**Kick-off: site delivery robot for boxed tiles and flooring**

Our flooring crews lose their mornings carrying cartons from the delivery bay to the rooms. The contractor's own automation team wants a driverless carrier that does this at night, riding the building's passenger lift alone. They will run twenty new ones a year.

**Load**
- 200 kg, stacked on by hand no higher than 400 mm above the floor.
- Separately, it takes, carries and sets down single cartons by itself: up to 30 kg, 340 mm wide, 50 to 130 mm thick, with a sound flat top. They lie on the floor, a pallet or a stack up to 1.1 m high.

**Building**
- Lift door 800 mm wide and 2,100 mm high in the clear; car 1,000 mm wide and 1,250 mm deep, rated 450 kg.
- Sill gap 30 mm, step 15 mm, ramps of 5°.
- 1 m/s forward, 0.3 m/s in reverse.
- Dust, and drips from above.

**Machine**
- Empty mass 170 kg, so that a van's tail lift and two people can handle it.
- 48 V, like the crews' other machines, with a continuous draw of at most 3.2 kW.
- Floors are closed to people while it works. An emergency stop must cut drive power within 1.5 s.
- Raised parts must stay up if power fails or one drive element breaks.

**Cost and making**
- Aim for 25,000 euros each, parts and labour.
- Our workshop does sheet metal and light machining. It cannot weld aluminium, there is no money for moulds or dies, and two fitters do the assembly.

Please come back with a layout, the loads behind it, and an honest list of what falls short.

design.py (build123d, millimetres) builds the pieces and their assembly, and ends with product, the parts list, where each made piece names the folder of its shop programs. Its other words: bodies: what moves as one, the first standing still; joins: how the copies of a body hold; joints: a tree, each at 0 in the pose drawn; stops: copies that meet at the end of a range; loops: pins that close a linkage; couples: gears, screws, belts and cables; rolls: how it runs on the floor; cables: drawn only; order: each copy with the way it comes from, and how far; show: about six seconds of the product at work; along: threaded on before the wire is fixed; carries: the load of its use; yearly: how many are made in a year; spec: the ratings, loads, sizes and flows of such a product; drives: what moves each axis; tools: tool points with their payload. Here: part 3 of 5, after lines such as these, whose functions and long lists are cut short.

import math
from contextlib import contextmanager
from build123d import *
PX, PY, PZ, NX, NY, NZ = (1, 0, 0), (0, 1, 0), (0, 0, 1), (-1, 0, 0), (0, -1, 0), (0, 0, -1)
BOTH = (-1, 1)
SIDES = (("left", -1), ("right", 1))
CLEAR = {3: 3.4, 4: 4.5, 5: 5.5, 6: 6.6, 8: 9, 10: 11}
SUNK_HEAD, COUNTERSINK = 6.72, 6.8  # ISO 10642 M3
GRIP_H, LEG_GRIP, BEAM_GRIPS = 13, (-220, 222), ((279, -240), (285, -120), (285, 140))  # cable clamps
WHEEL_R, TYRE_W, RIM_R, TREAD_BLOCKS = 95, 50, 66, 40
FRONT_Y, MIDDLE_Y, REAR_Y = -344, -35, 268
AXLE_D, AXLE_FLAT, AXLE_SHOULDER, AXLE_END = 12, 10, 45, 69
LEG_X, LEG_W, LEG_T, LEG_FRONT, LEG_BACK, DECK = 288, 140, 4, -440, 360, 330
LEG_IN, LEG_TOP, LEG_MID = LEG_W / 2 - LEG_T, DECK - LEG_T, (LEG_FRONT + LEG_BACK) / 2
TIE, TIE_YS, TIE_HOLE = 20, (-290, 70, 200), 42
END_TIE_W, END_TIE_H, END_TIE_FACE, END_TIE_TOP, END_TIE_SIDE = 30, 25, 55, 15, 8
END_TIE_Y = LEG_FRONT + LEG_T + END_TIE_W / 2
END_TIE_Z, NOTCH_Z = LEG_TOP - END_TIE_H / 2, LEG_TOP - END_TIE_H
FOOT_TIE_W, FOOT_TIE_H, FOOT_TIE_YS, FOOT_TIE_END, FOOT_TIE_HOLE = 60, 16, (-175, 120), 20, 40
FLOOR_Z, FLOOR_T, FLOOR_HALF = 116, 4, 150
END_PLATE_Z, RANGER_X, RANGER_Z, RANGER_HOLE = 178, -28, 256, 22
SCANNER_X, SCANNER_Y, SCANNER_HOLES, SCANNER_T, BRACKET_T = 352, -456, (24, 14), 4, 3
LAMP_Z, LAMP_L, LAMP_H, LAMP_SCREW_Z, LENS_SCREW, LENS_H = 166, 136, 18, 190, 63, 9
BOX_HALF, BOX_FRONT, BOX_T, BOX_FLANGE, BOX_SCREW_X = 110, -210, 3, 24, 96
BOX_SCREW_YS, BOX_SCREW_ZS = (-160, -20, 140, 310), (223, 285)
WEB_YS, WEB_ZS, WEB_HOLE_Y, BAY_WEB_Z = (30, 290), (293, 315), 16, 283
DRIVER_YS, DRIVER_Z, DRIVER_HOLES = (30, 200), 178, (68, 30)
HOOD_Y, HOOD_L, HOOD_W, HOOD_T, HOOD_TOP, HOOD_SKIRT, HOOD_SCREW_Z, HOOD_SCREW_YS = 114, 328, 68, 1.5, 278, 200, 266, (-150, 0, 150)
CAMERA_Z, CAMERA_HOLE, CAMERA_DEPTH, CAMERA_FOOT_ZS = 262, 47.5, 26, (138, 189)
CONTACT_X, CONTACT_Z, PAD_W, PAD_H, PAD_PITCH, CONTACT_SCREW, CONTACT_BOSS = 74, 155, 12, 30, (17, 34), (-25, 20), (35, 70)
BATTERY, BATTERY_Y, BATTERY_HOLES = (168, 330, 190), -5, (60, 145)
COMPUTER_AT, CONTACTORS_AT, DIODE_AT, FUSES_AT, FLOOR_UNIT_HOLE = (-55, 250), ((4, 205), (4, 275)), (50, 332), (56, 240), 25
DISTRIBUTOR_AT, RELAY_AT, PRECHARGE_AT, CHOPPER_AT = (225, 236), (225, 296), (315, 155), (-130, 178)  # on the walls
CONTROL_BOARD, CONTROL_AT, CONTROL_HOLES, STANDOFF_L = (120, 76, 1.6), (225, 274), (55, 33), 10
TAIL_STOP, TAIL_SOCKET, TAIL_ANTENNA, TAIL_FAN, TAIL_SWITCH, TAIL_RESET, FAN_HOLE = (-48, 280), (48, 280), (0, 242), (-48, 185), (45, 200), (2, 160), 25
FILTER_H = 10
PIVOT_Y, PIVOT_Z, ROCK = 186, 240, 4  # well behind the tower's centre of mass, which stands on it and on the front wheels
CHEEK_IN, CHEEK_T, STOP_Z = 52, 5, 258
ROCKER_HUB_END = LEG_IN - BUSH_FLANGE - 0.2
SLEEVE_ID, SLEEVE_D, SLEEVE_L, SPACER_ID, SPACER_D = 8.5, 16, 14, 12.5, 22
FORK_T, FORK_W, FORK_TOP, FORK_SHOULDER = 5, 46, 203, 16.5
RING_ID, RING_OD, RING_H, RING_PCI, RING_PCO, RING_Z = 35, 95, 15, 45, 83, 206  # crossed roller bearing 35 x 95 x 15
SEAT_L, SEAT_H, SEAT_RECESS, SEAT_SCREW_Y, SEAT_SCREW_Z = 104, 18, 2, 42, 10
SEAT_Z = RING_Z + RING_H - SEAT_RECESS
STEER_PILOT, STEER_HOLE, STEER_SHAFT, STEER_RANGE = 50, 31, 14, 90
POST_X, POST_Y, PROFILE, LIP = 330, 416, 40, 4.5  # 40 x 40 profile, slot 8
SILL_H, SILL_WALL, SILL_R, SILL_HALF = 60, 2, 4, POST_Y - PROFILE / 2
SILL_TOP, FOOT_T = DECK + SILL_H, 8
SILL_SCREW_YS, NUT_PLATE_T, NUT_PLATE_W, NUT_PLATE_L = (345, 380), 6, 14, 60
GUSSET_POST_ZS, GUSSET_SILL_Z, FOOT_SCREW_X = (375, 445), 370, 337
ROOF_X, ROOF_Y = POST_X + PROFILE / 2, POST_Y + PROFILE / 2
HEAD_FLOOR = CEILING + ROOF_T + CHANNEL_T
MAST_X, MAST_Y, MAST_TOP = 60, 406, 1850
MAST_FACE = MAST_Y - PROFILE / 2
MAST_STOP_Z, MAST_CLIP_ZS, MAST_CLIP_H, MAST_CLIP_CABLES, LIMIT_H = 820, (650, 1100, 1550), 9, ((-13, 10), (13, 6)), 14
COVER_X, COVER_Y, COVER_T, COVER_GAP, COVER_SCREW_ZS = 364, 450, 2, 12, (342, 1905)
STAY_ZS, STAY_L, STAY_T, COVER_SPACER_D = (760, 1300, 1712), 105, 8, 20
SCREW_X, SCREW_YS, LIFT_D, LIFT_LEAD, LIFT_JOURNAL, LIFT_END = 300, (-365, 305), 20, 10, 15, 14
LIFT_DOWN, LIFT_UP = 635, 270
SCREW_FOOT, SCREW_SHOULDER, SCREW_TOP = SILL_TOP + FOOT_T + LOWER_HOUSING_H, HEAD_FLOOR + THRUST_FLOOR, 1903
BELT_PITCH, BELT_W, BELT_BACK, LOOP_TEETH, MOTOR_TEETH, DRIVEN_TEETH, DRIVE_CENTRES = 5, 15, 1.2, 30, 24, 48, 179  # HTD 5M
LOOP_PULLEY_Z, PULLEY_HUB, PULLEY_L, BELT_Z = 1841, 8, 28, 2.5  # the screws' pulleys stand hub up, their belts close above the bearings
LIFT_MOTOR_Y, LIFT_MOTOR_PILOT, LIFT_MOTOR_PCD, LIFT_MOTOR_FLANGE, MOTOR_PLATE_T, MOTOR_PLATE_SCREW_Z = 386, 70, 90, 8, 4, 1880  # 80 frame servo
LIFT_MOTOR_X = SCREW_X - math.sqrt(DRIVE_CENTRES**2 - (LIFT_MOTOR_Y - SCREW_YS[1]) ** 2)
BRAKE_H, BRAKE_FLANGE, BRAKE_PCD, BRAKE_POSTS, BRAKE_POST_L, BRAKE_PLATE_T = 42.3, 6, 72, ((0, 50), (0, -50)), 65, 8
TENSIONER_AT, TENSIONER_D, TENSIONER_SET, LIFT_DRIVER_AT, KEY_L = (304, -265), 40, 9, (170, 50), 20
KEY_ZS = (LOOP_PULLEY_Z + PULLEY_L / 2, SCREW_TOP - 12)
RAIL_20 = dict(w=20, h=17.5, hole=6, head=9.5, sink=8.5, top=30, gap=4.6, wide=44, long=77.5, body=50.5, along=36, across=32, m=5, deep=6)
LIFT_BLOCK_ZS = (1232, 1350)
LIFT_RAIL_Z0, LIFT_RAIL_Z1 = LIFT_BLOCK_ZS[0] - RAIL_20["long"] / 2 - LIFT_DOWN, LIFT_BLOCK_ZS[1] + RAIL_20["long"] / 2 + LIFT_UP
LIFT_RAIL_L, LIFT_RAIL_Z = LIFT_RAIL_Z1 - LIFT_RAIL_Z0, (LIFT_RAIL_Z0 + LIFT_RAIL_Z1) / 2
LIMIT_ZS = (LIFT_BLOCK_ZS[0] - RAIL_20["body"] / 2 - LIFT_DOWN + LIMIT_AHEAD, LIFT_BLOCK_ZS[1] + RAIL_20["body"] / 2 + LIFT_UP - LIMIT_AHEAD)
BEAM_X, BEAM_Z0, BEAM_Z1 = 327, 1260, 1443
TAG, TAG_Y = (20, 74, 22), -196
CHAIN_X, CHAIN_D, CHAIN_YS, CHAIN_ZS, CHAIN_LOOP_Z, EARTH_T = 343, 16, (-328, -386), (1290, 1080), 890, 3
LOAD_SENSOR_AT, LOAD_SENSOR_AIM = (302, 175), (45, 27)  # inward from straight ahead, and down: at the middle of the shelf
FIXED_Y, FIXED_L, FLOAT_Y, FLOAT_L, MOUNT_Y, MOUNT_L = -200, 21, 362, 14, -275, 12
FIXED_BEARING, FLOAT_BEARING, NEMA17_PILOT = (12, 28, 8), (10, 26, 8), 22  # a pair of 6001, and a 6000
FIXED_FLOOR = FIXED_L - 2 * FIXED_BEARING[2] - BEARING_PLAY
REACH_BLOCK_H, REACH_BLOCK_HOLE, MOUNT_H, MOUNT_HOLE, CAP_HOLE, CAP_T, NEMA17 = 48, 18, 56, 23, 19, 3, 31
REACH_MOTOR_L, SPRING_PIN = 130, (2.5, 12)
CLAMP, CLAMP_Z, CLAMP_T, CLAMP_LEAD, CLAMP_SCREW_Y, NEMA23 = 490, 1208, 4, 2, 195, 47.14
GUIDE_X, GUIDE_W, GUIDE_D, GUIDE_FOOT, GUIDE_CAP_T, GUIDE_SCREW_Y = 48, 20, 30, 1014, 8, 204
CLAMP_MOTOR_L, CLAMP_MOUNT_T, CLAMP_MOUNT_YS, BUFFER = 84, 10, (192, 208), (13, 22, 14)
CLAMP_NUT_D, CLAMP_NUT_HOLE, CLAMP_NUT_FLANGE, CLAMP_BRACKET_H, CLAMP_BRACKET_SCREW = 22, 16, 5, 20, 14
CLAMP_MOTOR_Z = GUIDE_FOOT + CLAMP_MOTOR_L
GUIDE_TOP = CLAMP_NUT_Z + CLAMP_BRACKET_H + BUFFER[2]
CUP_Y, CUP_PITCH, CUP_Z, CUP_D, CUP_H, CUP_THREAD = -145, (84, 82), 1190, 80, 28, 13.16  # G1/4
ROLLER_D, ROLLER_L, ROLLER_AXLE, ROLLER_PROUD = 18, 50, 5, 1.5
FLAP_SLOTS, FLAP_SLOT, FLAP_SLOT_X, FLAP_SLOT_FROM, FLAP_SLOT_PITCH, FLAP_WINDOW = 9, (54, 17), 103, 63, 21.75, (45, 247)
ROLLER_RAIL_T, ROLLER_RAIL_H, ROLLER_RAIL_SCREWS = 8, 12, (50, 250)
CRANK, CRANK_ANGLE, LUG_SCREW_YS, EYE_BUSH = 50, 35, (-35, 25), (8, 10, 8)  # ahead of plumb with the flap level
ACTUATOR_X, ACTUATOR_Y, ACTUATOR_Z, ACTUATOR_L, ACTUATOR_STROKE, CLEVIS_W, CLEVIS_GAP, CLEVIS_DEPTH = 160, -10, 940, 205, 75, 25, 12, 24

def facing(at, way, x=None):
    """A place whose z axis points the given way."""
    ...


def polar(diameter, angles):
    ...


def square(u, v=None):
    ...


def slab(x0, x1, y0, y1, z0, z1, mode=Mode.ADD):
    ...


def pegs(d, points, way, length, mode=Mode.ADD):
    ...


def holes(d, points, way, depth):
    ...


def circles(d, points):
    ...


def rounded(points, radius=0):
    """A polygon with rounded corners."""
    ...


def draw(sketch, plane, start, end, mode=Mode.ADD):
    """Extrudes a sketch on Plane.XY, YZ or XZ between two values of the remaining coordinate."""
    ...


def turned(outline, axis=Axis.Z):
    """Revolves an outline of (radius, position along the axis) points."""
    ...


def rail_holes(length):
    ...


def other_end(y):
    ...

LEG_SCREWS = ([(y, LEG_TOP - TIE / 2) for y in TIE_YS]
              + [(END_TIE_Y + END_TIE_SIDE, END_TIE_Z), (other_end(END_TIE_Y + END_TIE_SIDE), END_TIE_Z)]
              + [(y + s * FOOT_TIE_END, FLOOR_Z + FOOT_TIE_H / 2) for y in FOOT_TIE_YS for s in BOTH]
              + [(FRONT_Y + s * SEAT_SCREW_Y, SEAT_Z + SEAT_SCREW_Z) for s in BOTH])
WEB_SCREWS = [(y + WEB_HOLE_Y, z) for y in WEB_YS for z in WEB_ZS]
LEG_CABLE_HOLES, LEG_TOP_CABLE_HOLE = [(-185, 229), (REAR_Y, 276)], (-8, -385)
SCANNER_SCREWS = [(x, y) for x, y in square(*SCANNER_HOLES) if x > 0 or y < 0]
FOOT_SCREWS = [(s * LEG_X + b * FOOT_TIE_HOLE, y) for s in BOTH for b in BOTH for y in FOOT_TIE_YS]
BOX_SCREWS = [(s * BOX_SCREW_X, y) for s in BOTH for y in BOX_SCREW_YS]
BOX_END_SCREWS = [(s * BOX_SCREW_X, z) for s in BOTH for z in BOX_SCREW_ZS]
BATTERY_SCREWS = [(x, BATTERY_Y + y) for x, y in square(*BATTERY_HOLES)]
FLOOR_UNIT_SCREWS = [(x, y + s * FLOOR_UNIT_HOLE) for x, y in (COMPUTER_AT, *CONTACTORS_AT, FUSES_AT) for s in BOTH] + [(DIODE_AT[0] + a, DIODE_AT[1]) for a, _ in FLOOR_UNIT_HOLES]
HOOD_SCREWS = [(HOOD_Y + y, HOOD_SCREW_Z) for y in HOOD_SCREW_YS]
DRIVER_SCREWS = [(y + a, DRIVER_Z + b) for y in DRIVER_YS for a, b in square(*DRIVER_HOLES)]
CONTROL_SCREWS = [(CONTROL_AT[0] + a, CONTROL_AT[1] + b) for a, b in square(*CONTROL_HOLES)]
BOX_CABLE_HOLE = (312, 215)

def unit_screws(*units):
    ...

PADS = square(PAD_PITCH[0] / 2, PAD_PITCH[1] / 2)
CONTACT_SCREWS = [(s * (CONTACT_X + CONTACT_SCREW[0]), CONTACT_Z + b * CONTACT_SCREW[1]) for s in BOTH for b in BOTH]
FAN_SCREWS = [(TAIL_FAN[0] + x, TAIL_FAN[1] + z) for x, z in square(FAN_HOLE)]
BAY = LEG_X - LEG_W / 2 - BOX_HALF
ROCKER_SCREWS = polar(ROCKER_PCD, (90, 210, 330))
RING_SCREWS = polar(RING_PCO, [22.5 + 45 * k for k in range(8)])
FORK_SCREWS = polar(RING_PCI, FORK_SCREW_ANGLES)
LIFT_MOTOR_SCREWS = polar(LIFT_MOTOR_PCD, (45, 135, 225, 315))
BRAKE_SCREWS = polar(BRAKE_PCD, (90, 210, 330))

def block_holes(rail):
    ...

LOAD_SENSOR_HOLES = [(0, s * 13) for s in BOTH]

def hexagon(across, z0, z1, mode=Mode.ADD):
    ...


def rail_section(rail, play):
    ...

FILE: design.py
def make_rail(rail, length):
    with BuildPart() as bar:
        draw(rail_section(rail, 0), Plane.YZ, -length / 2, length / 2)
        with Locations(*[(x, 0, rail["h"]) for x in rail_holes(length)]):
            CounterBoreHole(rail["hole"] / 2, rail["head"] / 2, rail["sink"])
    return bar.part


def make_rail_block(rail):
    with BuildPart() as block:
        slab(-rail["body"] / 2, rail["body"] / 2, -rail["wide"] / 2, rail["wide"] / 2, rail["gap"], rail["top"])
        slab(-rail["long"] / 2, rail["long"] / 2, 0.5 - rail["wide"] / 2, rail["wide"] / 2 - 0.5, rail["gap"], rail["top"] - 1)
        draw(rail_section(rail, 0.1), Plane.YZ, -rail["long"] / 2, rail["long"] / 2, Mode.SUBTRACT)
        holes(rail["m"], [(x, y, rail["top"]) for x, y in block_holes(rail)], NZ, rail["deep"])
    return block.part


LIFT_THREAD = SCREW_SHOULDER - SCREW_FOOT


def make_lift_screw():
    """The lower shoulder is z = 0; the drive end has two keyways."""
    r, j, e, seat, top = LIFT_D / 2, LIFT_JOURNAL / 2, LIFT_END / 2, LOOP_PULLEY_Z - SCREW_FOOT, SCREW_TOP - SCREW_FOOT
    with BuildPart() as screw:
        turned([(0, -13), (j - 0.5, -13), (j, -12.5), (j, 0), (r, 0), (r, LIFT_THREAD), (j, LIFT_THREAD), (j, seat), (e, seat),
                (e, top - 0.5), (e - 0.5, top), (0, top)])
        with BuildSketch(Plane.YZ.offset(e - 3)):
            with Locations(*[(0, z - SCREW_FOOT) for z in KEY_ZS]):
                SlotOverall(KEY_L, 4.98, rotation=90)  # P9
        extrude(amount=3, mode=Mode.SUBTRACT)
    return screw.part


def make_ball_nut(screw, body, length, flange, flats, pcd, hole):
    """The flange lies above z = 0 with its flats facing x."""
    with BuildPart() as nut:
        pegs(flange, [(0, 0, 0)], PZ, 10)
        slab(-flats / 2, flats / 2, -flange, flange, 0, 10, Mode.INTERSECT)
        pegs(body, [(0, 0, 0)], NZ, length - 10)
        holes(screw + 0.2, [(0, 0, 10)], NZ, length)
        holes(hole, [(x, y, 0) for x, y in polar(pcd, (45, 90, 135, 225, 270, 315))], PZ, 10)
    return nut.part


REACH_SHOULDER = FIXED_Y - FIXED_FLOOR
REACH_THREAD = FLOAT_Y + 2 - REACH_SHOULDER


def make_reach_screw():
    """The shoulder at the fixed bearings is z = 0; the drive end points up."""
    with BuildPart() as screw:
        turned([(0, -REACH_THREAD - 11), (5, -REACH_THREAD - 11), (5, -REACH_THREAD), (8, -REACH_THREAD), (8, 0), (6, 0), (6, 30), (5, 30), (5, 50), (0, 50)])
    return screw.part


COUPLING_SCREWS = [(8.7, 3, z) for z in (5, 25)]


def make_coupling():
    """Each slit hub is drawn shut by a screw."""
    with BuildPart() as coupling:
        turned([(5, 0), (12.5, 0), (12.5, 10), (11.5, 10), (11.5, 20), (12.5, 20), (12.5, 30), (4, 30), (4, 15), (5, 15)])
        for z in (0, 19):
            slab(0, 13, -0.5, 0.5, z, z + 11, Mode.SUBTRACT)
        holes(6, COUPLING_SCREWS, PY, 10)
        holes(CLEAR[3], COUPLING_SCREWS, NY, 3)
        holes(3, COUPLING_SCREWS, NY, 16)
    return coupling.part


def make_pulley(teeth, bore, key, flanged=True):
    """HTD 5M, for a 15 mm belt; the hub's end is z = 0."""
    tip = pitch_radius(teeth) - 0.57
    groove = rounded([(0.3, 1.8), (-2.2, 1.05), (-2.2, -1.05), (0.3, -1.8)])
    with BuildPart() as pulley:
        with BuildSketch(Plane.XY.offset(PULLEY_HUB)):
            Circle(tip)
            with PolarLocations(tip, teeth):
                add(groove, mode=Mode.SUBTRACT)
        extrude(amount=PULLEY_L - PULLEY_HUB)
        if flanged:
            pegs(2 * tip + 6, [(0, 0, PULLEY_HUB), (0, 0, PULLEY_L - 1.5)], PZ, 1.5)
        pegs(bore + 17, [(0, 0, 0)], PZ, PULLEY_HUB)
        holes(bore, [(0, 0, 0)], PZ, PULLEY_L)
        slab(0, bore / 2 + 2.8, -key / 2, key / 2, 0, PULLEY_L, Mode.SUBTRACT)
        holes(5, [(0, 0, PULLEY_HUB / 2)], PY, bore / 2 + 9)
    return pulley.part


def pitch_radius(teeth):
    return teeth * BELT_PITCH / (2 * math.pi)


def belt_runs(wheels):
    """For wheels (x, y, radius) taken anticlockwise: each one's centre and radius, the angle at which the belt comes, and its wrap.
    A roller on the belt's back has a negative radius."""
    radii = [r for _, _, r in wheels]
    leaves = []
    for k, (a, b) in enumerate(zip(wheels, wheels[1:] + wheels[:1])):
        span = math.hypot(b[0] - a[0], b[1] - a[1])
        leaves.append(math.atan2(b[1] - a[1], b[0] - a[0]) - math.acos((radii[k] - radii[(k + 1) % len(wheels)]) / span))
    return [(Vector(x, y), r, leaves[k - 1], (leaves[k] - leaves[k - 1]) % math.copysign(math.tau, r)) for k, ((x, y, _), r) in enumerate(zip(wheels, radii))]


def spoke(angle):
    return Vector(math.cos(angle), math.sin(angle))


def belt_point(runs, along, out):
    for k, (centre, r, start, wrap) in enumerate(runs * 3):
        if along < r * wrap:
            return centre + spoke(start + along / r) * (r + out)
        along -= r * wrap
        ahead = runs[(k + 1) % len(runs)]
        run = ahead[0] + spoke(ahead[2]) * ahead[1] - centre - spoke(start + wrap) * r
        if along < run.length:
            return centre + spoke(start + wrap) * (r + out) + run.normalized() * along
        along -= run.length


def first_tooth(runs):
    """The first pulley has a groove on its x axis."""
    return (-runs[0][2] * runs[0][1]) % BELT_PITCH + BELT_PITCH


def make_belt(wheels, teeth):
    runs = belt_runs(wheels)
    inside = [belt_point(runs, first_tooth(runs) + k * BELT_PITCH + u, h) for k in range(teeth) for u, h in ((-1.5, -0.5), (-0.8, -2.5), (0.8, -2.5), (1.5, -0.5))]
    with BuildPart() as belt:
        with BuildLine() as back:
            for (centre, r, start, wrap), ahead in zip(runs, runs[1:] + runs[:1]):
                arc = ThreePointArc(*[centre + spoke(start + wrap * f) * (r + BELT_BACK) for f in (0, 0.5, 1)])
                Line(arc @ 1, ahead[0] + spoke(ahead[2]) * (ahead[1] + BELT_BACK))
        extrude(Face(back.wire(), [Wire.make_polygon(inside)]), amount=BELT_W, dir=PZ)
    return belt.part


LOOP_WHEELS = [(s * SCREW_X, SCREW_YS[k], pitch_radius(LOOP_TEETH)) for s, k in ((1, 1), (-1, 1), (-1, 0), (1, 0))]
TENSIONER_WHEEL = (*TENSIONER_AT, -TENSIONER_D / 2 - BELT_BACK)
DRIVE_WHEELS = [(SCREW_X, SCREW_YS[1], pitch_radius(DRIVEN_TEETH)), (LIFT_MOTOR_X, LIFT_MOTOR_Y, pitch_radius(MOTOR_TEETH))]
LOOP_BELT_TEETH, DRIVE_BELT_TEETH = 540, 108
TENSIONER_H = LOOP_PULLEY_Z + PULLEY_L - PULLEY_HUB - HEAD_FLOOR


def motor_pulley_turn():
    """Sets a groove of the motor's pulley under a tooth of the belt."""
    runs = belt_runs(DRIVE_WHEELS)
    tooth = belt_point(runs, first_tooth(runs) + 66 * BELT_PITCH, 0) - runs[1][0]
    return math.degrees(math.atan2(tooth.Y, tooth.X)) % (360 / MOTOR_TEETH)


def make_tensioner_stud():
    with BuildPart() as stud:
        turned([(0, 18), (4, 18), (4, 0), (11, 0), (11, TENSIONER_H - 20), (8, TENSIONER_H - 20), (8, TENSIONER_H - 1), (11, TENSIONER_H - 1),
                (11, TENSIONER_H + 3), (0, TENSIONER_H + 3)])
    return stud.part


def make_tensioner_roller():
    with BuildPart() as roller:
        turned([(8.05, TENSIONER_H - 19.8), (TENSIONER_D / 2, TENSIONER_H - 19.8), (TENSIONER_D / 2, TENSIONER_H - 1.2), (8.05, TENSIONER_H - 1.2)])
    return roller.part


def make_brake_body():
    """Its own ground flange is the lower friction face."""
    with BuildPart() as body:
        pegs(87, [(0, 0, 0)], PZ, BRAKE_FLANGE)
        pegs(8, [(x, y, BRAKE_FLANGE) for x, y in BRAKE_SCREWS], PZ, 6)
        pegs(87, [(0, 0, BRAKE_FLANGE + 6)], PZ, BRAKE_H - BRAKE_FLANGE - 6)
        holes(25, [(0, 0, 0)], PZ, BRAKE_H)
        holes(4.3, [(x, y, 0) for x, y in BRAKE_SCREWS], PZ, BRAKE_H)
    return body.part


def make_brake_rotor():
    low = BRAKE_FLANGE + 0.2
    with BuildPart() as rotor:
        turned([(LIFT_END / 2, low), (31, low), (31, low + 5.6), (12, low + 5.6), (12, low + 18), (LIFT_END / 2, low + 18)])
        slab(0, LIFT_END / 2 + 2.3, -2.5, 2.5, 0, BRAKE_H, Mode.SUBTRACT)
    return rotor.part


# ---------------------------------------------------------------- bought: wheels and motors

def make_hub_motor_axle():
    with BuildPart() as axle:
        half = [(AXLE_D / 2, AXLE_END), (AXLE_D / 2, AXLE_SHOULDER), (9, AXLE_SHOULDER), (9, 15), (58, 15)]
        turned([(0, AXLE_END)] + half + [(r, -x) for r, x in half[::-1]] + [(0, -AXLE_END)], Axis.X)
        for a, b in square(1):
            slab(a * AXLE_SHOULDER, a * AXLE_END, b * AXLE_FLAT / 2, b * AXLE_D, -AXLE_D, AXLE_D, Mode.SUBTRACT)
    return axle.part


def make_hub_motor_shell():
    with BuildPart() as shell:
        half = [(58.5, 15.5), (9.05, 15.5), (9.05, 36), (17, 36), (21, 29), (50, 24), (52, 20), (62, 20), (63, 24), (RIM_R, 24)]
        turned(half + [(r, -x) for r, x in half[::-1]], Axis.X)
        for s in BOTH:
            pegs(6.5, [(s * 20, y, z) for y, z in polar(114, range(0, 360, 60))], (s, 0, 0), 3)  # the cover's screw heads
    return shell.part


def make_tyre():
    w = TYRE_W / 2
    half = [(RIM_R, w - 3), (RIM_R + 8, w), (WHEEL_R - 11, w), (WHEEL_R - 4.5, w - 4), (WHEEL_R - 1.8, 14), (WHEEL_R - 3.5, 13.6), (WHEEL_R - 3.3, 12),
            (WHEEL_R - 1.2, 11.6),
            (WHEEL_R, 5.2), (WHEEL_R - 2.5, 4.9), (WHEEL_R - 2.5, 3.4), (WHEEL_R, 3.1)]
    with BuildPart() as tyre:
        turned(half + [(r, -x) for r, x in half[::-1]], Axis.X)
        with Locations(*[Rot((k + 0.5) * 360 / TREAD_BLOCKS, 0, 0) * Pos(0, 0, WHEEL_R) for k in range(TREAD_BLOCKS)]):
            Box(TYRE_W, 2.4, 8, mode=Mode.SUBTRACT)
    return tyre.part


def make_steering_case():
    with BuildPart() as case:
        with BuildSketch():
            RectangleRounded(76, 76, 6)
            circles(CLEAR[5], square(STEER_HOLE))
        extrude(amount=6)
        pegs(76, [(0, 0, 6)], PZ, 46)
        chamfer(case.edges().group_by(Axis.Z)[-1], 2)
        pegs(STEER_PILOT - 0.03, [(0, 0, 0)], NZ, 3)
        slab(-44, -30, -9, 9, 32, 46)  # plug
        holes(62.6, [(0, 0, 5)], PZ, 34)
        holes(STEER_SHAFT + 0.1, [(0, 0, -3)], PZ, 8)
    return case.part


def make_steering_output():
    low = FORK_TOP - SEAT_Z - SEAT_H
    with BuildPart() as output:
        turned([(0, low), (6.5, low), (STEER_SHAFT / 2 - 0.01, low + 0.5), (STEER_SHAFT / 2 - 0.01, 5.2), (31, 5.2), (31, 38.8), (0, 38.8)])
        slab(0, 9, -2.48, 2.48, low + 2, low + 20)
    return output.part


def servo_case(size, length, pilot, shaft, rotor):
    """The flange's face is z = 0; the body lies below it."""
    with BuildSketch() as section:
        Rectangle(size, size)
        chamfer(section.vertices(), size / 14)
    draw(section.sketch, Plane.XY, -length, 0)
    pegs(pilot - 0.04, [(0, 0, 0)], PZ, 2)
    holes(rotor + 0.8, [(0, 0, -0.15 * length)], NZ, 0.5 * length)
    holes(shaft + 0.1, [(0, 0, 2)], NZ, 2 + 0.15 * length)

def servo_rotor(length, shaft, rotor, stands):
    turned([(0, -0.65 * length + 0.2), (rotor / 2, -0.65 * length + 0.2), (rotor / 2, -0.15 * length - 0.2), (shaft / 2, -0.15 * length - 0.2),
            (shaft / 2, stands), (0, stands)])


def make_lift_motor_case():
    with BuildPart() as case:
        servo_case(80, 160, LIFT_MOTOR_PILOT, 19, 42)
        holes(CLEAR[6], [(x, y, 0) for x, y in LIFT_MOTOR_SCREWS], NZ, LIFT_MOTOR_FLANGE)
        with BuildSketch() as neck:  # room for a spanner behind the flange
            Rectangle(82, 82)
            circles(56, [(0, 0)])
        draw(neck.sketch, Plane.XY, -26, -LIFT_MOTOR_FLANGE, Mode.SUBTRACT)
        slab(-41, -28, -41, 41, -160, -115, Mode.SUBTRACT)
        slab(-40, -28, -22, 0, -150, -120)  # plug
    return case.part


def make_lift_motor_rotor():
    with BuildPart() as rotor:
        servo_rotor(160, 19, 42, 35)
        slab(0, 12, -3, 3, 12, 33)
    return rotor.part


def make_reach_motor_case():
    with BuildPart() as case:
        servo_case(42, REACH_MOTOR_L, NEMA17_PILOT, 8, 22)
        holes(3, [(x, y, 0) for x, y in square(NEMA17 / 2)], NZ, 6)
    return case.part


def make_reach_motor_rotor():
    with BuildPart() as rotor:
        servo_rotor(REACH_MOTOR_L, 8, 22, 28)
    return rotor.part


CLAMP_SCREW_L = GUIDE_TOP - 1 - CLAMP_MOTOR_Z


def make_clamp_motor_case():
    with BuildPart() as case:
        servo_case(57, CLAMP_MOTOR_L, 38.1, 12, 36)
        for x, y in square(1):
            slab(x * 19, x * 30, y * 19, y * 30, -5, -CLAMP_MOTOR_L, Mode.SUBTRACT)
        holes(CLEAR[4], [(x, y, 0) for x, y in square(NEMA23 / 2)], NZ, 5)
    return case.part


def make_clamp_motor_screw():
    with BuildPart() as screw:
        servo_rotor(CLAMP_MOTOR_L, 12, 36, CLAMP_SCREW_L)
        pegs(EYE_BUSH[0] - 0.04, [(0, 0, CLAMP_SCREW_L)], PZ, GUIDE_CAP_T + 3)
    return screw.part


def make_clamp_nut():
    with BuildPart() as nut:
        with BuildSketch():
            SlotOverall(42, 26)
            circles(CLEAR[4], [(s * CLAMP_NUT_HOLE, 0) for s in BOTH])
        extrude(amount=CLAMP_NUT_FLANGE)
        pegs(CLAMP_NUT_D, [(0, 0, 0)], NZ, CLAMP_BRACKET_H)
        holes(12.1, [(0, 0, CLAMP_NUT_FLANGE)], NZ, CLAMP_BRACKET_H + CLAMP_NUT_FLANGE)
    return nut.part


def clevis(z, way):
    """A fork about a pin that lies along x; way is the side of its root."""
    half = CLEVIS_W / 2
    pegs(20, [(-half, 0, z)], PX, CLEVIS_W)
    slab(-half, half, -10, 10, z, z + way * (CLEVIS_DEPTH + 6))
    slab(-CLEVIS_GAP / 2, CLEVIS_GAP / 2, -10, 10, z - way * 10, z + way * CLEVIS_DEPTH, Mode.SUBTRACT)
    holes(EYE_BUSH[0] + 0.05, [(-half, 0, z)], PX, CLEVIS_W)


ACTUATOR_MOTOR_X = 36


def make_actuator_housing():
    """The rear pin is the origin; the rod points to +z."""
    root = CLEVIS_DEPTH + 6
    with BuildPart() as housing:
        clevis(0, 1)
        with BuildSketch(Plane.XY.offset(root)):
            with Locations((ACTUATOR_MOTOR_X / 2, 0)):
                SlotCenterToCenter(ACTUATOR_MOTOR_X, 34)
        extrude(amount=28)
        pegs(30, [(0, 0, root)], PZ, ACTUATOR_L - 2 * root - 2)
        pegs(34, [(ACTUATOR_MOTOR_X, 0, root)], PZ, 90)
        holes(18.2, [(0, 0, root + 28)], PZ, ACTUATOR_L)
    return housing.part


def make_actuator_rod():
    """Drawn in to its shortest."""
    root = CLEVIS_DEPTH + 6
    with BuildPart() as rod:
        clevis(ACTUATOR_L, -1)
        pegs(18, [(0, 0, root + 30)], PZ, ACTUATOR_L - 2 * root - 30)
    return rod.part


def make_roller_axle():
    r, shoulder, end = ROLLER_AXLE / 2, FLAP_SLOT[0] / 2 - 0.1, FLAP_SLOT[0] / 2 + ROLLER_RAIL_T - 1
    half = [(0, end), (r - 0.3, end), (r, end - 0.3), (r, shoulder), (5, shoulder), (5, ROLLER_L / 2 + 0.2), (4, ROLLER_L / 2 + 0.2)]
    with BuildPart() as axle:
        turned(half + [(a, -b) for a, b in half[::-1]], Axis.X)
    return axle.part


def make_roller_shell():
    with BuildPart() as shell:
        turned([(r, s * ROLLER_L / 2) for r, s in ((4.05, -1), (ROLLER_D / 2, -1), (ROLLER_D / 2, 1), (4.05, 1))], Axis.X)
    return shell.part


CUP_SPIGOT = [(6, -6), (6, -10.5), (7.05, -10.5), (6, -14.1), (6, -15)]


def make_cup_fitting():
    """G1/4; its hexagon seats on z = 0."""
    with BuildPart() as fitting:
        hexagon(17, -6, 0)
        turned([(0, 9.5), (CUP_THREAD / 2 - 0.8, 9.5), (CUP_THREAD / 2, 8.7), (CUP_THREAD / 2, -6), *CUP_SPIGOT, (0, -15)])
        holes(6, [(0, 0, 9.5)], NZ, CUP_H)
    return fitting.part


def make_suction_cup():
    r = CUP_D / 2
    with BuildPart() as cup:
        turned([*CUP_SPIGOT, (6, 6.5 - CUP_H), (0.66 * r, 6.5 - CUP_H), (r, -CUP_H), (r, 1 - CUP_H), (0.73 * r, 9.3 - CUP_H), (10, -13.2), (10, -6)])
    return cup.part


ELBOW_Z, ELBOW_L, HOSE_D = 19, 19, 6


def make_hose_elbow():
    """Its G1/4 socket is the cup's nut; the hose leaves along x."""
    with BuildPart() as elbow:
        hexagon(17, 0, 11)
        pegs(12, [(0, 0, 11)], PZ, ELBOW_Z - 5)
        pegs(11, [(0, 0, ELBOW_Z)], PX, ELBOW_L)
        holes(CUP_THREAD, [(0, 0, 0)], PZ, 9)
        holes(HOSE_D, [(0, 0, 0)], PZ, ELBOW_Z + 3)
        holes(HOSE_D, [(0, 0, ELBOW_Z)], PX, ELBOW_L)
    return elbow.part


def make_chain_clip():
    """The end of the drag chain lies along x; the foot is z = 0."""
    with BuildPart() as clip:
        slab(-12, 12, -CHAIN_D / 2 - 3, CHAIN_D / 2 + 3, 0, CHAIN_X - BEAM_X + CHAIN_D / 2 + 3)
        holes(CHAIN_D + 0.4, [(-12, 0, CHAIN_X - BEAM_X)], PX, 24)
        holes(5, [(0, 0, 0)], PZ, 6.5)
    return clip.part


def make_chain_anchor():
    """The fixed end of the drag chain; the foot lies on the post's outer face, z = 0, with its screw at the origin."""
    y, z, half = POST_Y + CHAIN_YS[1], CHAIN_X - ROOF_X, CHAIN_D / 2 + 1.5
    with BuildPart() as anchor:
        slab(-12, 12, -10, y + half, 0, 5)
        slab(-12, 12, y - half, y + half, z - half, 0)
        holes(CHAIN_D + 0.4, [(-12, y, z)], PX, 24)
        holes(CLEAR[5], [(0, 0, 0)], PZ, 5)
    return anchor.part


# ---------------------------------------------------------------- bought: sensors and electrics; each seats on z = 0

def make_scanner():
    with BuildPart() as scanner:
        turned([(0, 0), (30, 0), (30, 3), (36, 3), (38, 6), (38, 25), (36, 28), (28, 28), (28, 32), (33, 32), (35, 35), (36, 81), (33, 84), (0, 84)])
        holes(3, [(x, y, 0) for x, y in square(*SCANNER_HOLES)], PZ, 7)
    return scanner.part


def make_unit(length, width, height, m, points, fins=0):
    """A cased unit with tapped holes in its seat and a terminal strip along one side."""
    with BuildPart() as unit:
        with BuildSketch():
            RectangleRounded(length, width, 2)
        extrude(amount=height)
        slab(-length * 0.4, length * 0.4, width / 2 - 6, width / 2, height * 0.6, height, Mode.SUBTRACT)
        if fins:
            with Locations((0, -4, height)):
                with GridLocations(length / (fins + 1), 1, fins, 1):
                    Box(length / (fins + 1) / 2, width - 20, 8, mode=Mode.SUBTRACT)
        holes(m, [(x, y, 0) for x, y in points], PZ, min(9, height - 2))
    return unit.part


def make_range_sensor():
    with BuildPart() as sensor:
        slab(-27, 27, -20, 20, 0, 16)
        with BuildSketch():
            RectangleRounded(27, 35, 2)
        extrude(amount=-LEG_T + 0.5)
        holes(3, [(s * RANGER_HOLE, 0, 0) for s in BOTH], PZ, 8)
    return sensor.part


def make_depth_camera():
    with BuildPart() as camera:
        with BuildSketch():
            SlotOverall(124, 29)
        extrude(amount=CAMERA_DEPTH)
        holes(11, [(x, 0, CAMERA_DEPTH) for x in (-47.5, -12, 12, 47.5)], NZ, 1)
        holes(4, [(s * CAMERA_HOLE, 0, 0) for s in BOTH], PZ, 7)
    return camera.part


def make_contact_block():
    """Its insulating boss fills the window in the nose plate, and stands 1 proud of it."""
    with BuildPart() as block:
        slab(CONTACT_SCREW[0] - 4, CONTACT_BOSS[0] / 2 + 3, -CONTACT_BOSS[1] / 2 - 3, CONTACT_BOSS[1] / 2 + 3, 0, 12)
        with BuildSketch():
            RectangleRounded(*CONTACT_BOSS, 3)
        extrude(amount=-BOX_T - 1)
        add(make_contact_pads(), mode=Mode.SUBTRACT)
        holes(3, [(CONTACT_SCREW[0], s * CONTACT_SCREW[1], 0) for s in BOTH], PZ, 8)
    return block.part


def make_contact_pads():
    """One pole, moulded into the boss."""
    with BuildPart() as pads:
        with BuildSketch(Plane.XY.offset(-BOX_T - 2)):
            with Locations(*PADS):
                RectangleRounded(PAD_W, PAD_H, 1.5)
        extrude(amount=1.5)
        slab(-10, 10, -10, 10, -BOX_T - 0.5, 0.5 - BOX_T)
    return pads.part


def make_load_sensor():
    """A barrel on a ball, set to look along x and away from its seat."""
    tilt = math.radians(LOAD_SENSOR_AIM[1])
    aim, ball = Vector(math.cos(tilt), 0, math.sin(tilt)), Vector(0, 0, 20)
    with BuildPart() as sensor:
        pegs(36, [(0, 0, 0)], PZ, 7)
        pegs(12, [(0, 0, 0)], PZ, ball.Z)
        with Locations(facing(ball, aim, PY)):
            Cylinder(9, 36)
        holes(3, [(x, y, 0) for x, y in LOAD_SENSOR_HOLES], PZ, 6.5)
    return sensor.part


def make_limit_switch():
    """Its head reaches forward along y, 2 mm beside the rail block."""
    with BuildPart() as switch:
        slab(-10, 10, -12, 14, 0, LIMIT_H)
        slab(-10, 10, 14, 44, 4, LIMIT_H)
        holes(CLEAR[5], [(0, 0, 0)], PZ, LIMIT_H)
        holes(10, [(0, 0, MAST_CLIP_H)], PZ, LIMIT_H)
    return switch.part


def make_radio_tag():
    with BuildPart() as tag:
        slab(-TAG[0] / 2, TAG[0] / 2, -TAG[1] / 2, TAG[1] / 2, 0, TAG[2])
        fillet(tag.edges().group_by(Axis.Z)[-1], 3)
    return tag.part


def make_battery():
    with BuildPart() as battery:
        with BuildSketch():
            RectangleRounded(*BATTERY[:2], 6)
        extrude(amount=BATTERY[2])
        pegs(14, [(s * 40, BATTERY[1] / 2 - 20, BATTERY[2]) for s in BOTH], PZ, 6)
        holes(6, [(x, y, 0) for x, y in square(*BATTERY_HOLES)], PZ, 12)
    return battery.part


def make_contactor():
    with BuildPart() as contactor:
        slab(-20, 20, -33, 33, 0, 10)
        pegs(40, [(0, 0, 10)], PZ, 48)
        pegs(8, [(0, s * 11, 58) for s in BOTH], PZ, 10)
        holes(4, [(0, s * FLOOR_UNIT_HOLE, 0) for s in BOTH], PZ, 9)
    return contactor.part


def make_fan():
    with BuildPart() as fan:
        with BuildSketch():
            RectangleRounded(60, 60, 4)
            circles(56, [(0, 0)])
            Circle(14)
            with PolarLocations(21, 7):
                Rectangle(16, 5, rotation=20)
            circles(4, square(FAN_HOLE))
        extrude(amount=25)
    return fan.part


def make_fan_filter():
    """Its mat is drawn solid, behind the louvres."""
    with BuildPart() as guard:
        with BuildSketch():
            RectangleRounded(60, 60, 4)
            circles(CLEAR[4], square(FAN_HOLE))
        extrude(amount=FILTER_H)
        with BuildSketch(Plane.XY.offset(FILTER_H)):
            with GridLocations(1, 8, 1, 5):
                SlotOverall(36, 4.5)
        extrude(amount=-2, mode=Mode.SUBTRACT)
    return guard.part


def panel_body(collar, high, behind):
    """What shows in front of a 22 mm panel hole, the threaded neck, and what lies behind."""
    turned([(0, high), (collar / 2 - 1, high), (collar / 2, high - 1), (collar / 2, 0), (11, 0), (11, -13), (10, -13), (10, -behind), (0, -behind)])


def make_stop_button_body():
    with BuildPart() as body:
        panel_body(29.5, 11, 47)
        holes(18.1, [(0, 0, 11)], NZ, 8)
        holes(20, [(0, 0, 6)], NZ, 3)
    return body.part


def make_stop_button_head():
    with BuildPart() as head:
        turned([(0, 3.1), (9.9, 3.1), (9.9, 6), (9, 6), (9, 20), (20, 20), (20, 39), (0, 39)])
        fillet(head.edges().group_by(Axis.Z)[-1], 9)
    return head.part


def make_reset_button():
    with BuildPart() as switch:
        panel_body(29.5, 11, 42)
        holes(22, [(0, 0, 11)], NZ, 1)
    return switch.part


def make_isolator():
    with BuildPart() as switch:
        panel_body(44, 8, 45)
        slab(-20, 20, -4, 4, 8, 24)
    return switch.part


def make_antenna():
    with BuildPart() as antenna:
        panel_body(40, 18, 16)
    return antenna.part


def make_charge_socket():
    with BuildPart() as socket:
        panel_body(30, 10, 32)
        holes(18, [(0, 0, 10)], NZ, 8)
    return socket.part


# ---------------------------------------------------------------- where each copy sits, and in what order it goes in

PLACES, BODIES, JOINS, ORDER = {}, {"frame": []}, [], []
STEPS, CARRIERS = [ORDER], ["frame"]


def back(way):
    return tuple(-a for a in way)


def copy(name, place, body=None):
    PLACES.setdefault(name, []).append(place)
    label = f"{name}-{len(PLACES[name])}"
    BODIES.setdefault(body or CARRIERS[-1], []).append(label)
    return label


def step(labels, way=None, travel=0, **more):
    STEPS[-1].append({"put": labels, **({"from": list(way), "travel": travel} if way else {}), **more})
    return labels


def by_way_of(*moves):
    """Gives the last step a way in with corners, told from its place outward."""
    STEPS[-1][-1] = {"put": STEPS[-1][-1]["put"], "path": [list(move) for move in moves]}


def fit(name, place, way=None, travel=0):
    return step([copy(name, place)], way, travel)[0]


def fit_all(name, places, way, travel):
    return step([copy(name, place) for place in places], way, travel)


def cap(m, length, points, way):
    """Socket cap screws whose heads bear on the points; way leads out of the work."""
    fit_all(f"Cap screw M{m}x{length}", [facing(p, way) for p in points], way, length + 12)


def button(m, length, points, way):
    fit_all(f"Button screw M{m}x{length}", [facing(p, way) for p in points], way, length + 12)


def countersunk(length, places, way):
    fit_all(f"Countersunk screw M3x{length}", [place * Pos(0, 0, (SUNK_HEAD - COUNTERSINK) / 2) for place in places], way, length + 12)


def glued(name, places, way, onto):
    JOINS.extend([label, onto, "glue"] for label in fit_all(name, places, way, 20))


def pressed(name, places, way, into):
    JOINS.extend([label, into, "press"] for label in fit_all(name, places, way, 20))


@contextmanager
def group(name, way, travel):
    """What is built aside and then goes in as one."""
    STEPS.append([])
    yield
    ORDER.append({"group": name, "steps": STEPS.pop()})
    step(["@" + name], way, travel)


@contextmanager
def body(name):
    CARRIERS.append(name)
    yield
    CARRIERS.pop()


def turn(s):
    """Half a turn about z for the left side."""
    return Rot(0, 0, 90 - 90 * s)


def flip(s):
    """A flat plate turned over for the left side."""
    return Rot(0, 90 - 90 * s, 0)


JOINTS, DRIVES, STOPS, COUPLES, LOOPS, WHEELS = [], [], [], [], [], []


def hinge(name, on, at, axis, **more):
    JOINTS.append({"name": name, "type": "hinge", "on": on, "moves": name, "at": list(at), "axis": list(axis), **more})


def slide(name, on, at, axis, travel, **more):
    JOINTS.append({"name": name, "type": "slide", "on": on, "moves": name, "at": list(at), "axis": list(axis), "range": travel, **more})


def hub_motor(name, x, y, way=None, travel=0):
    at = Pos(x, y, WHEEL_R)
    axle, shell, tyre = step([copy("Hub motor axle", at), copy("Hub motor shell", at, name), copy("Tyre", at, name)], way, travel)
    hinge(name, CARRIERS[-1], (x, y, WHEEL_R), PX)
    DRIVES.append({"joint": name, "by": [axle, shell], "rated": 12, "peak": 30, "speed": 603, "brake": True})
    WHEELS.append([name, tyre])


def axle_nuts(x, y, half):
    for b in BOTH:
        fit("Axle nut", facing((x + b * half, y, WHEEL_R), (b, 0, 0)), (b, 0, 0), 30)


def steering_module(corner, seat, s, y):
    name, x, on = corner + " steering", s * LEG_X, CARRIERS[-1]
    at = Pos(x, y, 0) * turn(s)
    hinge(name, on, (x, y, RING_Z), PZ, range=[-STEER_RANGE, STEER_RANGE])
    fit(seat, at * Pos(0, 0, SEAT_Z))
    step([copy("Steering bearing outer ring", at * Pos(0, 0, RING_Z)), copy("Steering bearing inner ring", at * Pos(0, 0, RING_Z), name)], NZ, 30)
    cap(4, 20, [(x + a, y + b, RING_Z + 4.4) for a, b in RING_SCREWS], NZ)
    with body(name):
        fit("Steering hub", at * Pos(0, 0, FORK_TOP), NZ, 30)
        fit("Wheel fork", at * Pos(0, 0, WHEEL_R), NZ, 30)
        cap(4, 20, [(x + a, y + b, FORK_TOP - FORK_T) for a, b in FORK_SCREWS], NZ)
        hub_motor(corner + " wheel", x, y, NZ, 120)
        axle_nuts(x, y, AXLE_SHOULDER + FORK_T)
    top = at * Pos(0, 0, SEAT_Z + SEAT_H)
    motor = step([copy("Steering actuator case", top), copy("Steering actuator output", top, name)], PZ, 50)
    cap(5, 16, [(x + a, y + b, SEAT_Z + SEAT_H + 6) for a, b in square(STEER_HOLE)], PZ)
    DRIVES.append({"joint": name, "by": motor, "rated": 15, "peak": 30, "speed": 120})


def rocker(side, s):
    x = s * LEG_X
    pivot = Pos(x, PIVOT_Y, PIVOT_Z)
    hub = fit("Rocker hub", pivot * facing((0, 0, 0), PX))
    fit("Rocker cheek", Pos(x - s * (CHEEK_IN + CHEEK_T / 2), 0, 0), (-s, 0, 0), 30)
    fit("Rocker tie", facing((x, MIDDLE_Y, STOP_Z), PX), (s, 0, 0), 120)
    with group(f"{side} rear steering module", (s, 0, 0), 140):
        steering_module(f"{side} rear", "Rear steering seat", s, REAR_Y)
    with group(f"{side} middle hub motor", NZ, 200):
        hub_motor(f"{side} middle wheel", x, MIDDLE_Y)
        for b in BOTH:
            fit("Axle spacer", facing((x + b * AXLE_SHOULDER, MIDDLE_Y, WHEEL_R), (b, 0, 0)), (b, 0, 0), 30)
    fit("Rocker cheek", Pos(x + s * (CHEEK_IN + CHEEK_T / 2), 0, 0), (s, 0, 0), 30)
    for b in BOTH:
        face, way = x + b * (CHEEK_IN + CHEEK_T), (b, 0, 0)
        button(5, 16, [(face, PIVOT_Y + u, PIVOT_Z + v) for u, v in ROCKER_SCREWS], way)
        pressed("Rocker bush", [pivot * facing((b * ROCKER_HUB_END, 0, 0), way)], way, hub)
        button(6, 16, [(face, REAR_Y + u * SEAT_SCREW_Y, SEAT_Z + SEAT_SCREW_Z) for u in BOTH], way)
        sleeve = fit("Stop sleeve", facing((face, MIDDLE_Y, STOP_Z), way), way, 20)
        button(8, 35, [(face + b * SLEEVE_L, MIDDLE_Y, STOP_Z)], way)
        if b == s:
            STOPS.extend({"joint": f"{side} rocker", "at": a * ROCK, "between": [sleeve, f"Outer side plate-{(3 + s) // 2}"]} for a in BOTH)
    axle_nuts(x, MIDDLE_Y, CHEEK_IN + CHEEK_T)


def lamp(x):
    at = facing((x, LEG_FRONT, LAMP_Z), NY)
    base = fit("Lamp base", at, NY, 20)
    button(4, 8, [(x + b * END_TIE_FACE, LEG_FRONT - BRACKET_T, LAMP_SCREW_Z) for b in BOTH], NY)
    JOINS.append([fit("Lamp board", at * Pos(0, 0, BRACKET_T) * turn(-math.copysign(1, x)), NY, 20), base, "glue"])  # insulating thermal adhesive
    fit("Lamp lens", at * Pos(0, 0, BRACKET_T), NY, 20)
    button(3, 12, [(x + b * LENS_SCREW, LEG_FRONT - BRACKET_T - LENS_H, LAMP_Z) for b in BOTH], NY)


def leg_end(s, e):
    """e is -1 at the front and 1 at the rear."""
    def along(y):
        return y if e < 0 else other_end(y)

    x, out, foot = s * LEG_X, (0, e, 0), NOTCH_Z - SCANNER_T
    fit("End tie", Pos(x, along(END_TIE_Y), END_TIE_Z) * turn(-e))
    fit("Leg end plate", Pos(x, along(LEG_FRONT + LEG_T / 2), 0) * turn(s), out, 20)
    button(6, 12, [(x + b * END_TIE_FACE, along(LEG_FRONT), END_TIE_Z) for b in BOTH], out)
    fit("Scanner bracket", Pos(s * SCANNER_X, along(SCANNER_Y), foot + SCANNER_T / 2) * flip(s) * Rot(90 + 90 * e, 0, 0), (s, 0, 0), 140)
    button(6, 12, [(x + b * END_TIE_TOP, along(END_TIE_Y), foot) for b in BOTH], NZ)
    fit("Scanner", facing((s * SCANNER_X, along(SCANNER_Y), foot), NZ), (s, 0, 0), 90)
    button(3, 8, [(s * (SCANNER_X + a), along(SCANNER_Y + b), NOTCH_Z) for a, b in SCANNER_SCREWS], PZ)
    fit("Range sensor", facing((x + s * RANGER_X, along(LEG_FRONT + LEG_T), RANGER_Z), back(out)), back(out), 40)
    button(3, 10, [(x + s * RANGER_X + b * RANGER_HOLE, along(LEG_FRONT), RANGER_Z) for b in BOTH], out)
    if e < 0:
        lamp(x)


def leg(side, s):
    x, out = s * LEG_X, (s, 0, 0)

    def side_screws(b):
        button(6, 16, [(x + b * LEG_W / 2, y, z) for y, z in LEG_SCREWS], (b, 0, 0))
        button(10, 20, [(x + b * LEG_W / 2, PIVOT_Y, PIVOT_Z)], (b, 0, 0))

    fit("Inner side plate", Pos(x - s * (LEG_IN + LEG_T / 2), 0, 0))
    fit_all("Leg grommet", [facing((x - s * LEG_W / 2, y, z), out) for y, z in LEG_CABLE_HOLES], out, 20)
    fit("Cable clamp", facing((x - s * LEG_IN, *LEG_GRIP), out), out, 20)
    button(4, 10, [(x - s * LEG_W / 2, *LEG_GRIP)], back(out))
    middle = s * (BOX_HALF + BAY / 2)
    for y in WEB_YS:
        with group(f"{side} bay web at {y}", back(out), 20):
            web = fit("Bay web", Pos(middle, y, 0))
            for b in BOTH:
                pressed("Clinch nut", [facing((middle + b * (BAY / 2 - BOX_T), y + WEB_HOLE_Y, z), (-b, 0, 0)) for z in WEB_ZS], (-b, 0, 0), web)
    button(5, 10, [(x - s * LEG_IN, y, z) for y, z in WEB_SCREWS], out)
    fit_all("Leg tie", [Pos(x, y, LEG_TOP - TIE / 2) for y in TIE_YS], out, 20)
    fit_all("Foot tie", [Pos(x, y, FLOOR_Z + FOOT_TIE_H / 2) for y in FOOT_TIE_YS], out, 20)
    fit("Pivot pin", facing((x, PIVOT_Y, PIVOT_Z), PX), out, 20)
    for end, e in (("front", -1), ("rear", 1)):
        with group(f"{side} {end} leg end", out, 180):
            leg_end(s, e)
    with group(f"{side} front steering module", NZ, 300):
        steering_module(f"{side} front", "Front steering seat", s, FRONT_Y)
    side_screws(-s)
    hinge(f"{side} rocker", "frame", (x, PIVOT_Y, PIVOT_Z), PX, range=[-ROCK, ROCK], holds_by="load")
    with group(f"{side} rocker", out, 200), body(f"{side} rocker"):
        rocker(side, s)
    fit("Outer side plate", Pos(x + s * (LEG_IN + LEG_T / 2), 0, 0), out, 60)
    side_screws(s)


def box_side(side, s):
    out, face, inside = (s, 0, 0), s * BOX_HALF, s * (BOX_HALF - BOX_T)
    wall = fit(f"{side.title()} box wall", Pos(face, 0, 0))
    fit("Box grommet", facing((inside, *BOX_CABLE_HOLE), out), out, 20)
    for way, z in ((PZ, FLOOR_Z + BOX_T), (NZ, DECK - 2 * BOX_T)):
        pressed("Clinch nut", [facing((s * BOX_SCREW_X, y, z), way) for y in BOX_SCREW_YS], way, wall)
    for way, y in ((PY, BOX_FRONT + 2 * BOX_T), (NY, LEG_BACK - 2 * BOX_T)):
        pressed("Clinch nut", [facing((s * BOX_SCREW_X, y, z), way) for z in BOX_SCREW_ZS], way, wall)
    for y, name in zip(DRIVER_YS, ("Wheel driver", "Wheel driver" if s > 0 else "Converter")):
        fit(name, facing((face, y, DRIVER_Z), out, (0, s, 0)), out, 20)
    button(4, 10, [(inside, y, z) for y, z in DRIVER_SCREWS], back(out))
    pressed("Clinch nut", [facing((inside, y, z), back(out)) for y, z in HOOD_SCREWS], back(out), wall)
    fit("Driver hood", Pos(face, HOOD_Y, 0) * turn(s), out, 80)
    fit_all("Button screw M5x8", [facing((face + s * HOOD_T, y, z), out) for y, z in HOOD_SCREWS], out, 90)
    if s > 0:
        pressed("Standoff", [facing((face, y, z), NX) for y, z in CONTROL_SCREWS], PX, wall)
        fit("Control board", facing((face - STANDOFF_L, *CONTROL_AT), NX, NY), NX, 30)
        button(3, 8, [(face - STANDOFF_L - CONTROL_BOARD[2], y, z) for y, z in CONTROL_SCREWS], NX)
        fit("Brake chopper", facing((face, *CHOPPER_AT), out), out, 20)
        button(4, 10, [(inside, y, z) for y, z in unit_screws(CHOPPER_AT)], back(out))
    units = {"Precharge module": PRECHARGE_AT} if s > 0 else {"Distributor": DISTRIBUTOR_AT, "Safety relay": RELAY_AT}
    for name, at in units.items():
        fit(name, facing((inside, *at), back(out), (0, -s, 0)), back(out), 30)
    button(4, 10, [(face, y, z) for y, z in unit_screws(*units.values())], out)


def panel_unit(names, at, way=PY, panel=BOX_T):
    """A unit for a 22 mm hole."""
    step([copy(name, facing(at, way)) for name in names], way, 60)
    fit("Panel nut", facing(Vector(at) - Vector(way) * panel, back(way)), back(way), 50)


STOP_BUTTON = ("Stop button body", "Stop button head")


def base():
    under = FLOOR_Z - FLOOR_T
    fit("Floor plate", Pos(0, 0, under))
    for side, s in SIDES:
        with group(f"{side} box side", PZ, 250):
            box_side(side, s)
        with group(f"{side} leg", PZ, 400):
            leg(side, s)
        button(5, 10, [(s * (BOX_HALF - BOX_T), y, z) for y, z in WEB_SCREWS], (-s, 0, 0))
        by_way_of((-s * 40, 0, 0), (0, 0, 120))
    button(5, 10, [(x, y, under) for x, y in BOX_SCREWS], NZ)
    button(6, 16, [(x, y, under) for x, y in FOOT_SCREWS], NZ)
    inside = BOX_FRONT + BOX_T
    with group("nose", NY, 300):
        fit("Nose plate", Pos(0, inside, 0))
        for s in BOTH:
            at = facing((s * CONTACT_X, inside, CONTACT_Z), PY, (s, 0, 0))
            step([copy("Contact block", at), copy("Contact pads", at)], PY, 20)
        button(3, 10, [(x, BOX_FRONT, z) for x, z in CONTACT_SCREWS], NY)
        with group("camera", PY, 40):
            bracket = fit("Camera bracket", Pos(0, inside, 0))
            pressed("Clinch nut", [facing((0, inside + BOX_T, z), PY) for z in CAMERA_FOOT_ZS], PY, bracket)
            fit("Depth camera", facing((0, inside + CAMERA_DEPTH, CAMERA_Z), NY), NY, 40)
            button(4, 8, [(s * CAMERA_HOLE, inside + CAMERA_DEPTH + BOX_T, CAMERA_Z) for s in BOTH], PY)
        button(5, 10, [(0, BOX_FRONT, z) for z in CAMERA_FOOT_ZS], NY)
    button(5, 10, [(x, BOX_FRONT, z) for x, z in BOX_END_SCREWS], NY)
    fit("Computer", Pos(*COMPUTER_AT, FLOOR_Z) * Rot(0, 0, -90), PZ, 230)
    fit_all("Contactor", [Pos(x, y, FLOOR_Z) for x, y in CONTACTORS_AT], PZ, 230)
    fit("Charge diode", Pos(*DIODE_AT, FLOOR_Z), PZ, 230)
    fit("Fuse block", Pos(*FUSES_AT, FLOOR_Z) * Rot(0, 0, 90), PZ, 230)
    button(4, 10, [(x, y, under) for x, y in FLOOR_UNIT_SCREWS], NZ)
    with group("tail", PY, 120):
        fit("Tail plate", Pos(0, LEG_BACK, 0))
        for names, (x, z) in ((STOP_BUTTON, TAIL_STOP), (["Charge socket"], TAIL_SOCKET), (["Isolator"], TAIL_SWITCH), (["Antenna"], TAIL_ANTENNA),
                              (["Reset button"], TAIL_RESET)):
            panel_unit(names, (x, LEG_BACK, z))
        fit("Fan", facing((TAIL_FAN[0], LEG_BACK - BOX_T, TAIL_FAN[1]), NY), NY, 60)
        fit("Fan filter", facing((TAIL_FAN[0], LEG_BACK, TAIL_FAN[1]), PY), PY, 20)  # the fan blows inward
        button(4, 25, [(x, LEG_BACK + FILTER_H, z) for x, z in FAN_SCREWS], PY)
    button(5, 10, [(x, LEG_BACK, z) for x, z in BOX_END_SCREWS], PY)
    fit("Battery", Pos(0, BATTERY_Y, FLOOR_Z), PZ, 230)
    button(6, 12, [(x, y, under) for x, y in BATTERY_SCREWS], NZ)
    lid = fit("Deck lid", Pos(0, 0, DECK - BOX_T), PZ, 20)
    button(5, 10, [(x, y, DECK) for x, y in BOX_SCREWS], PZ)
    glued("Deck seal", [Pos(0, 0, DECK)], PZ, lid)


def t_nuts(m, points, face, way=NZ, travel=200):
    """Slot nuts behind the points of an upright profile's face."""
    for p in points:
        fit(f"Slot nut M{m}", facing(Vector(p) - Vector(face) * LIP, face, PZ), way, travel)


def side_frame(s):
    x, outer, out = s * POST_X, s * ROOF_X, (s, 0, 0)
    fit("Leg top", Pos(s * LEG_X, 0, DECK - LEG_T / 2) * flip(s))
    fit("Leg grommet", Pos(s * (LEG_X + LEG_TOP_CABLE_HOLE[0]), LEG_TOP_CABLE_HOLE[1], LEG_TOP), PZ, 20)
    with group(f"sill {s}", PZ, 20):
        tube = fit("Left sill" if s < 0 else "Right sill", Pos(x, 0, DECK + SILL_H / 2))
        for e in BOTH:
            seats = (((s * FOOT_SCREW_X, e * SILL_HALF, SILL_TOP - SILL_WALL), NZ), ((outer - s * SILL_WALL, e * SILL_HALF, GUSSET_SILL_Z), back(out)))
            plates = fit_all("Sill nut plate", [facing(at, way, (0, -e, 0)) for at, way in seats], (0, e, 0), NUT_PLATE_L + 10)
            JOINS.extend([plate, tube, "weld"] for plate in plates)  # TIG, at the tube's mouth
    for e in BOTH:
        y = e * POST_Y
        with group(f"post {s} {e}", PZ, 80):
            fit("Post", Pos(x, y, DECK))
            if e < 0 or s < 0:  # for a drag chain or the earth lead
                t_nuts(5, [(outer, y, CHAIN_ZS[1])], out, travel=800)
            if e > 0:
                t_nuts(6, [(outer, y, STAY_ZS[0])], out, travel=480)
                t_nuts(6, [(outer, y, z) for z in STAY_ZS[1:]], out, PZ, 540)
            t_nuts(6, [(outer, y, z) for z in GUSSET_POST_ZS[::-1]], out)
            t_nuts(5, [(outer, y, COVER_SCREW_ZS[0])], out)
            t_nuts(5, [(x, e * ROOF_Y, COVER_SCREW_ZS[0])], (0, e, 0))
        fit("Post gusset", Pos(outer + s * LEG_T / 2, 0, 0) * turn(e), out, 20)
        button(6, 16, [(outer + s * LEG_T, y, z) for z in GUSSET_POST_ZS], out)
        button(6, 16, [(outer + s * LEG_T, e * a, GUSSET_SILL_Z) for a in SILL_SCREW_YS], out)
    cap(8, 25, [(x, POST_Y, LEG_TOP)], NZ)

def mast(s):
    x, guide = s * MAST_X, facing((s * MAST_X, MAST_FACE, LIFT_RAIL_Z), NY, PZ)
    ends = (LIFT_RAIL_Z0 - 12, LIFT_RAIL_Z1 + 12)
    fit("Mast column", Pos(x, MAST_Y, SILL_TOP + FOOT_T))
    fit("Nut strip", guide * Pos(0, 0, -LIP), PZ, 1400)
    t_nuts(6, [(x, MAST_FACE, ends[0])], NY)
    t_nuts(6, [(x, MAST_FACE, ends[1])], NY, PZ, 220)
    t_nuts(6, [(x, MAST_FACE + PROFILE, MAST_STOP_Z)], PY, travel=480)
    if s > 0:
        inner, outer = x - PROFILE / 2, x + PROFILE / 2
        t_nuts(5, [(inner, MAST_Y, z) for z in MAST_CLIP_ZS[::-1]], NX, travel=1200)
        fit_all("Cable clip", [facing((inner, MAST_Y, z), NX, PZ) for z in MAST_CLIP_ZS], NX, 20)
        button(5, 20, [(inner - MAST_CLIP_H, MAST_Y, z) for z in MAST_CLIP_ZS], NX)
        for z, way in zip(LIMIT_ZS, (NZ, PZ)):
            t_nuts(5, [(outer, MAST_Y, z)], PX, way, 240)
        fit_all("Limit switch", [facing((outer, MAST_Y, z), PX, PZ) for z in LIMIT_ZS], PX, 20)
        button(5, 20, [(outer + MAST_CLIP_H, MAST_Y, z) for z in LIMIT_ZS], PX)
    fit("Lift rail", guide, NY, 20)
    cap(5, 20, [(x, MAST_FACE - RAIL_20["h"] + RAIL_20["sink"], LIFT_RAIL_Z + a) for a in rail_holes(LIFT_RAIL_L)], NY)
    with body("lift"):
        blocks = [fit("Lift rail block", facing((x, MAST_FACE, z), NY, PZ), PZ, 700) for z in LIFT_BLOCK_ZS]
    stops = fit_all("Lift stop", [facing((x, MAST_FACE, z), NY, PZ) for z in ends], NY, 40)
    cap(6, 25, [(x, MAST_FACE - 14, z) for z in ends], NY)
    STOPS.extend({"joint": "lift", "at": at, "between": [a, b]} for at, a, b in zip((-LIFT_DOWN, LIFT_UP), blocks, stops))
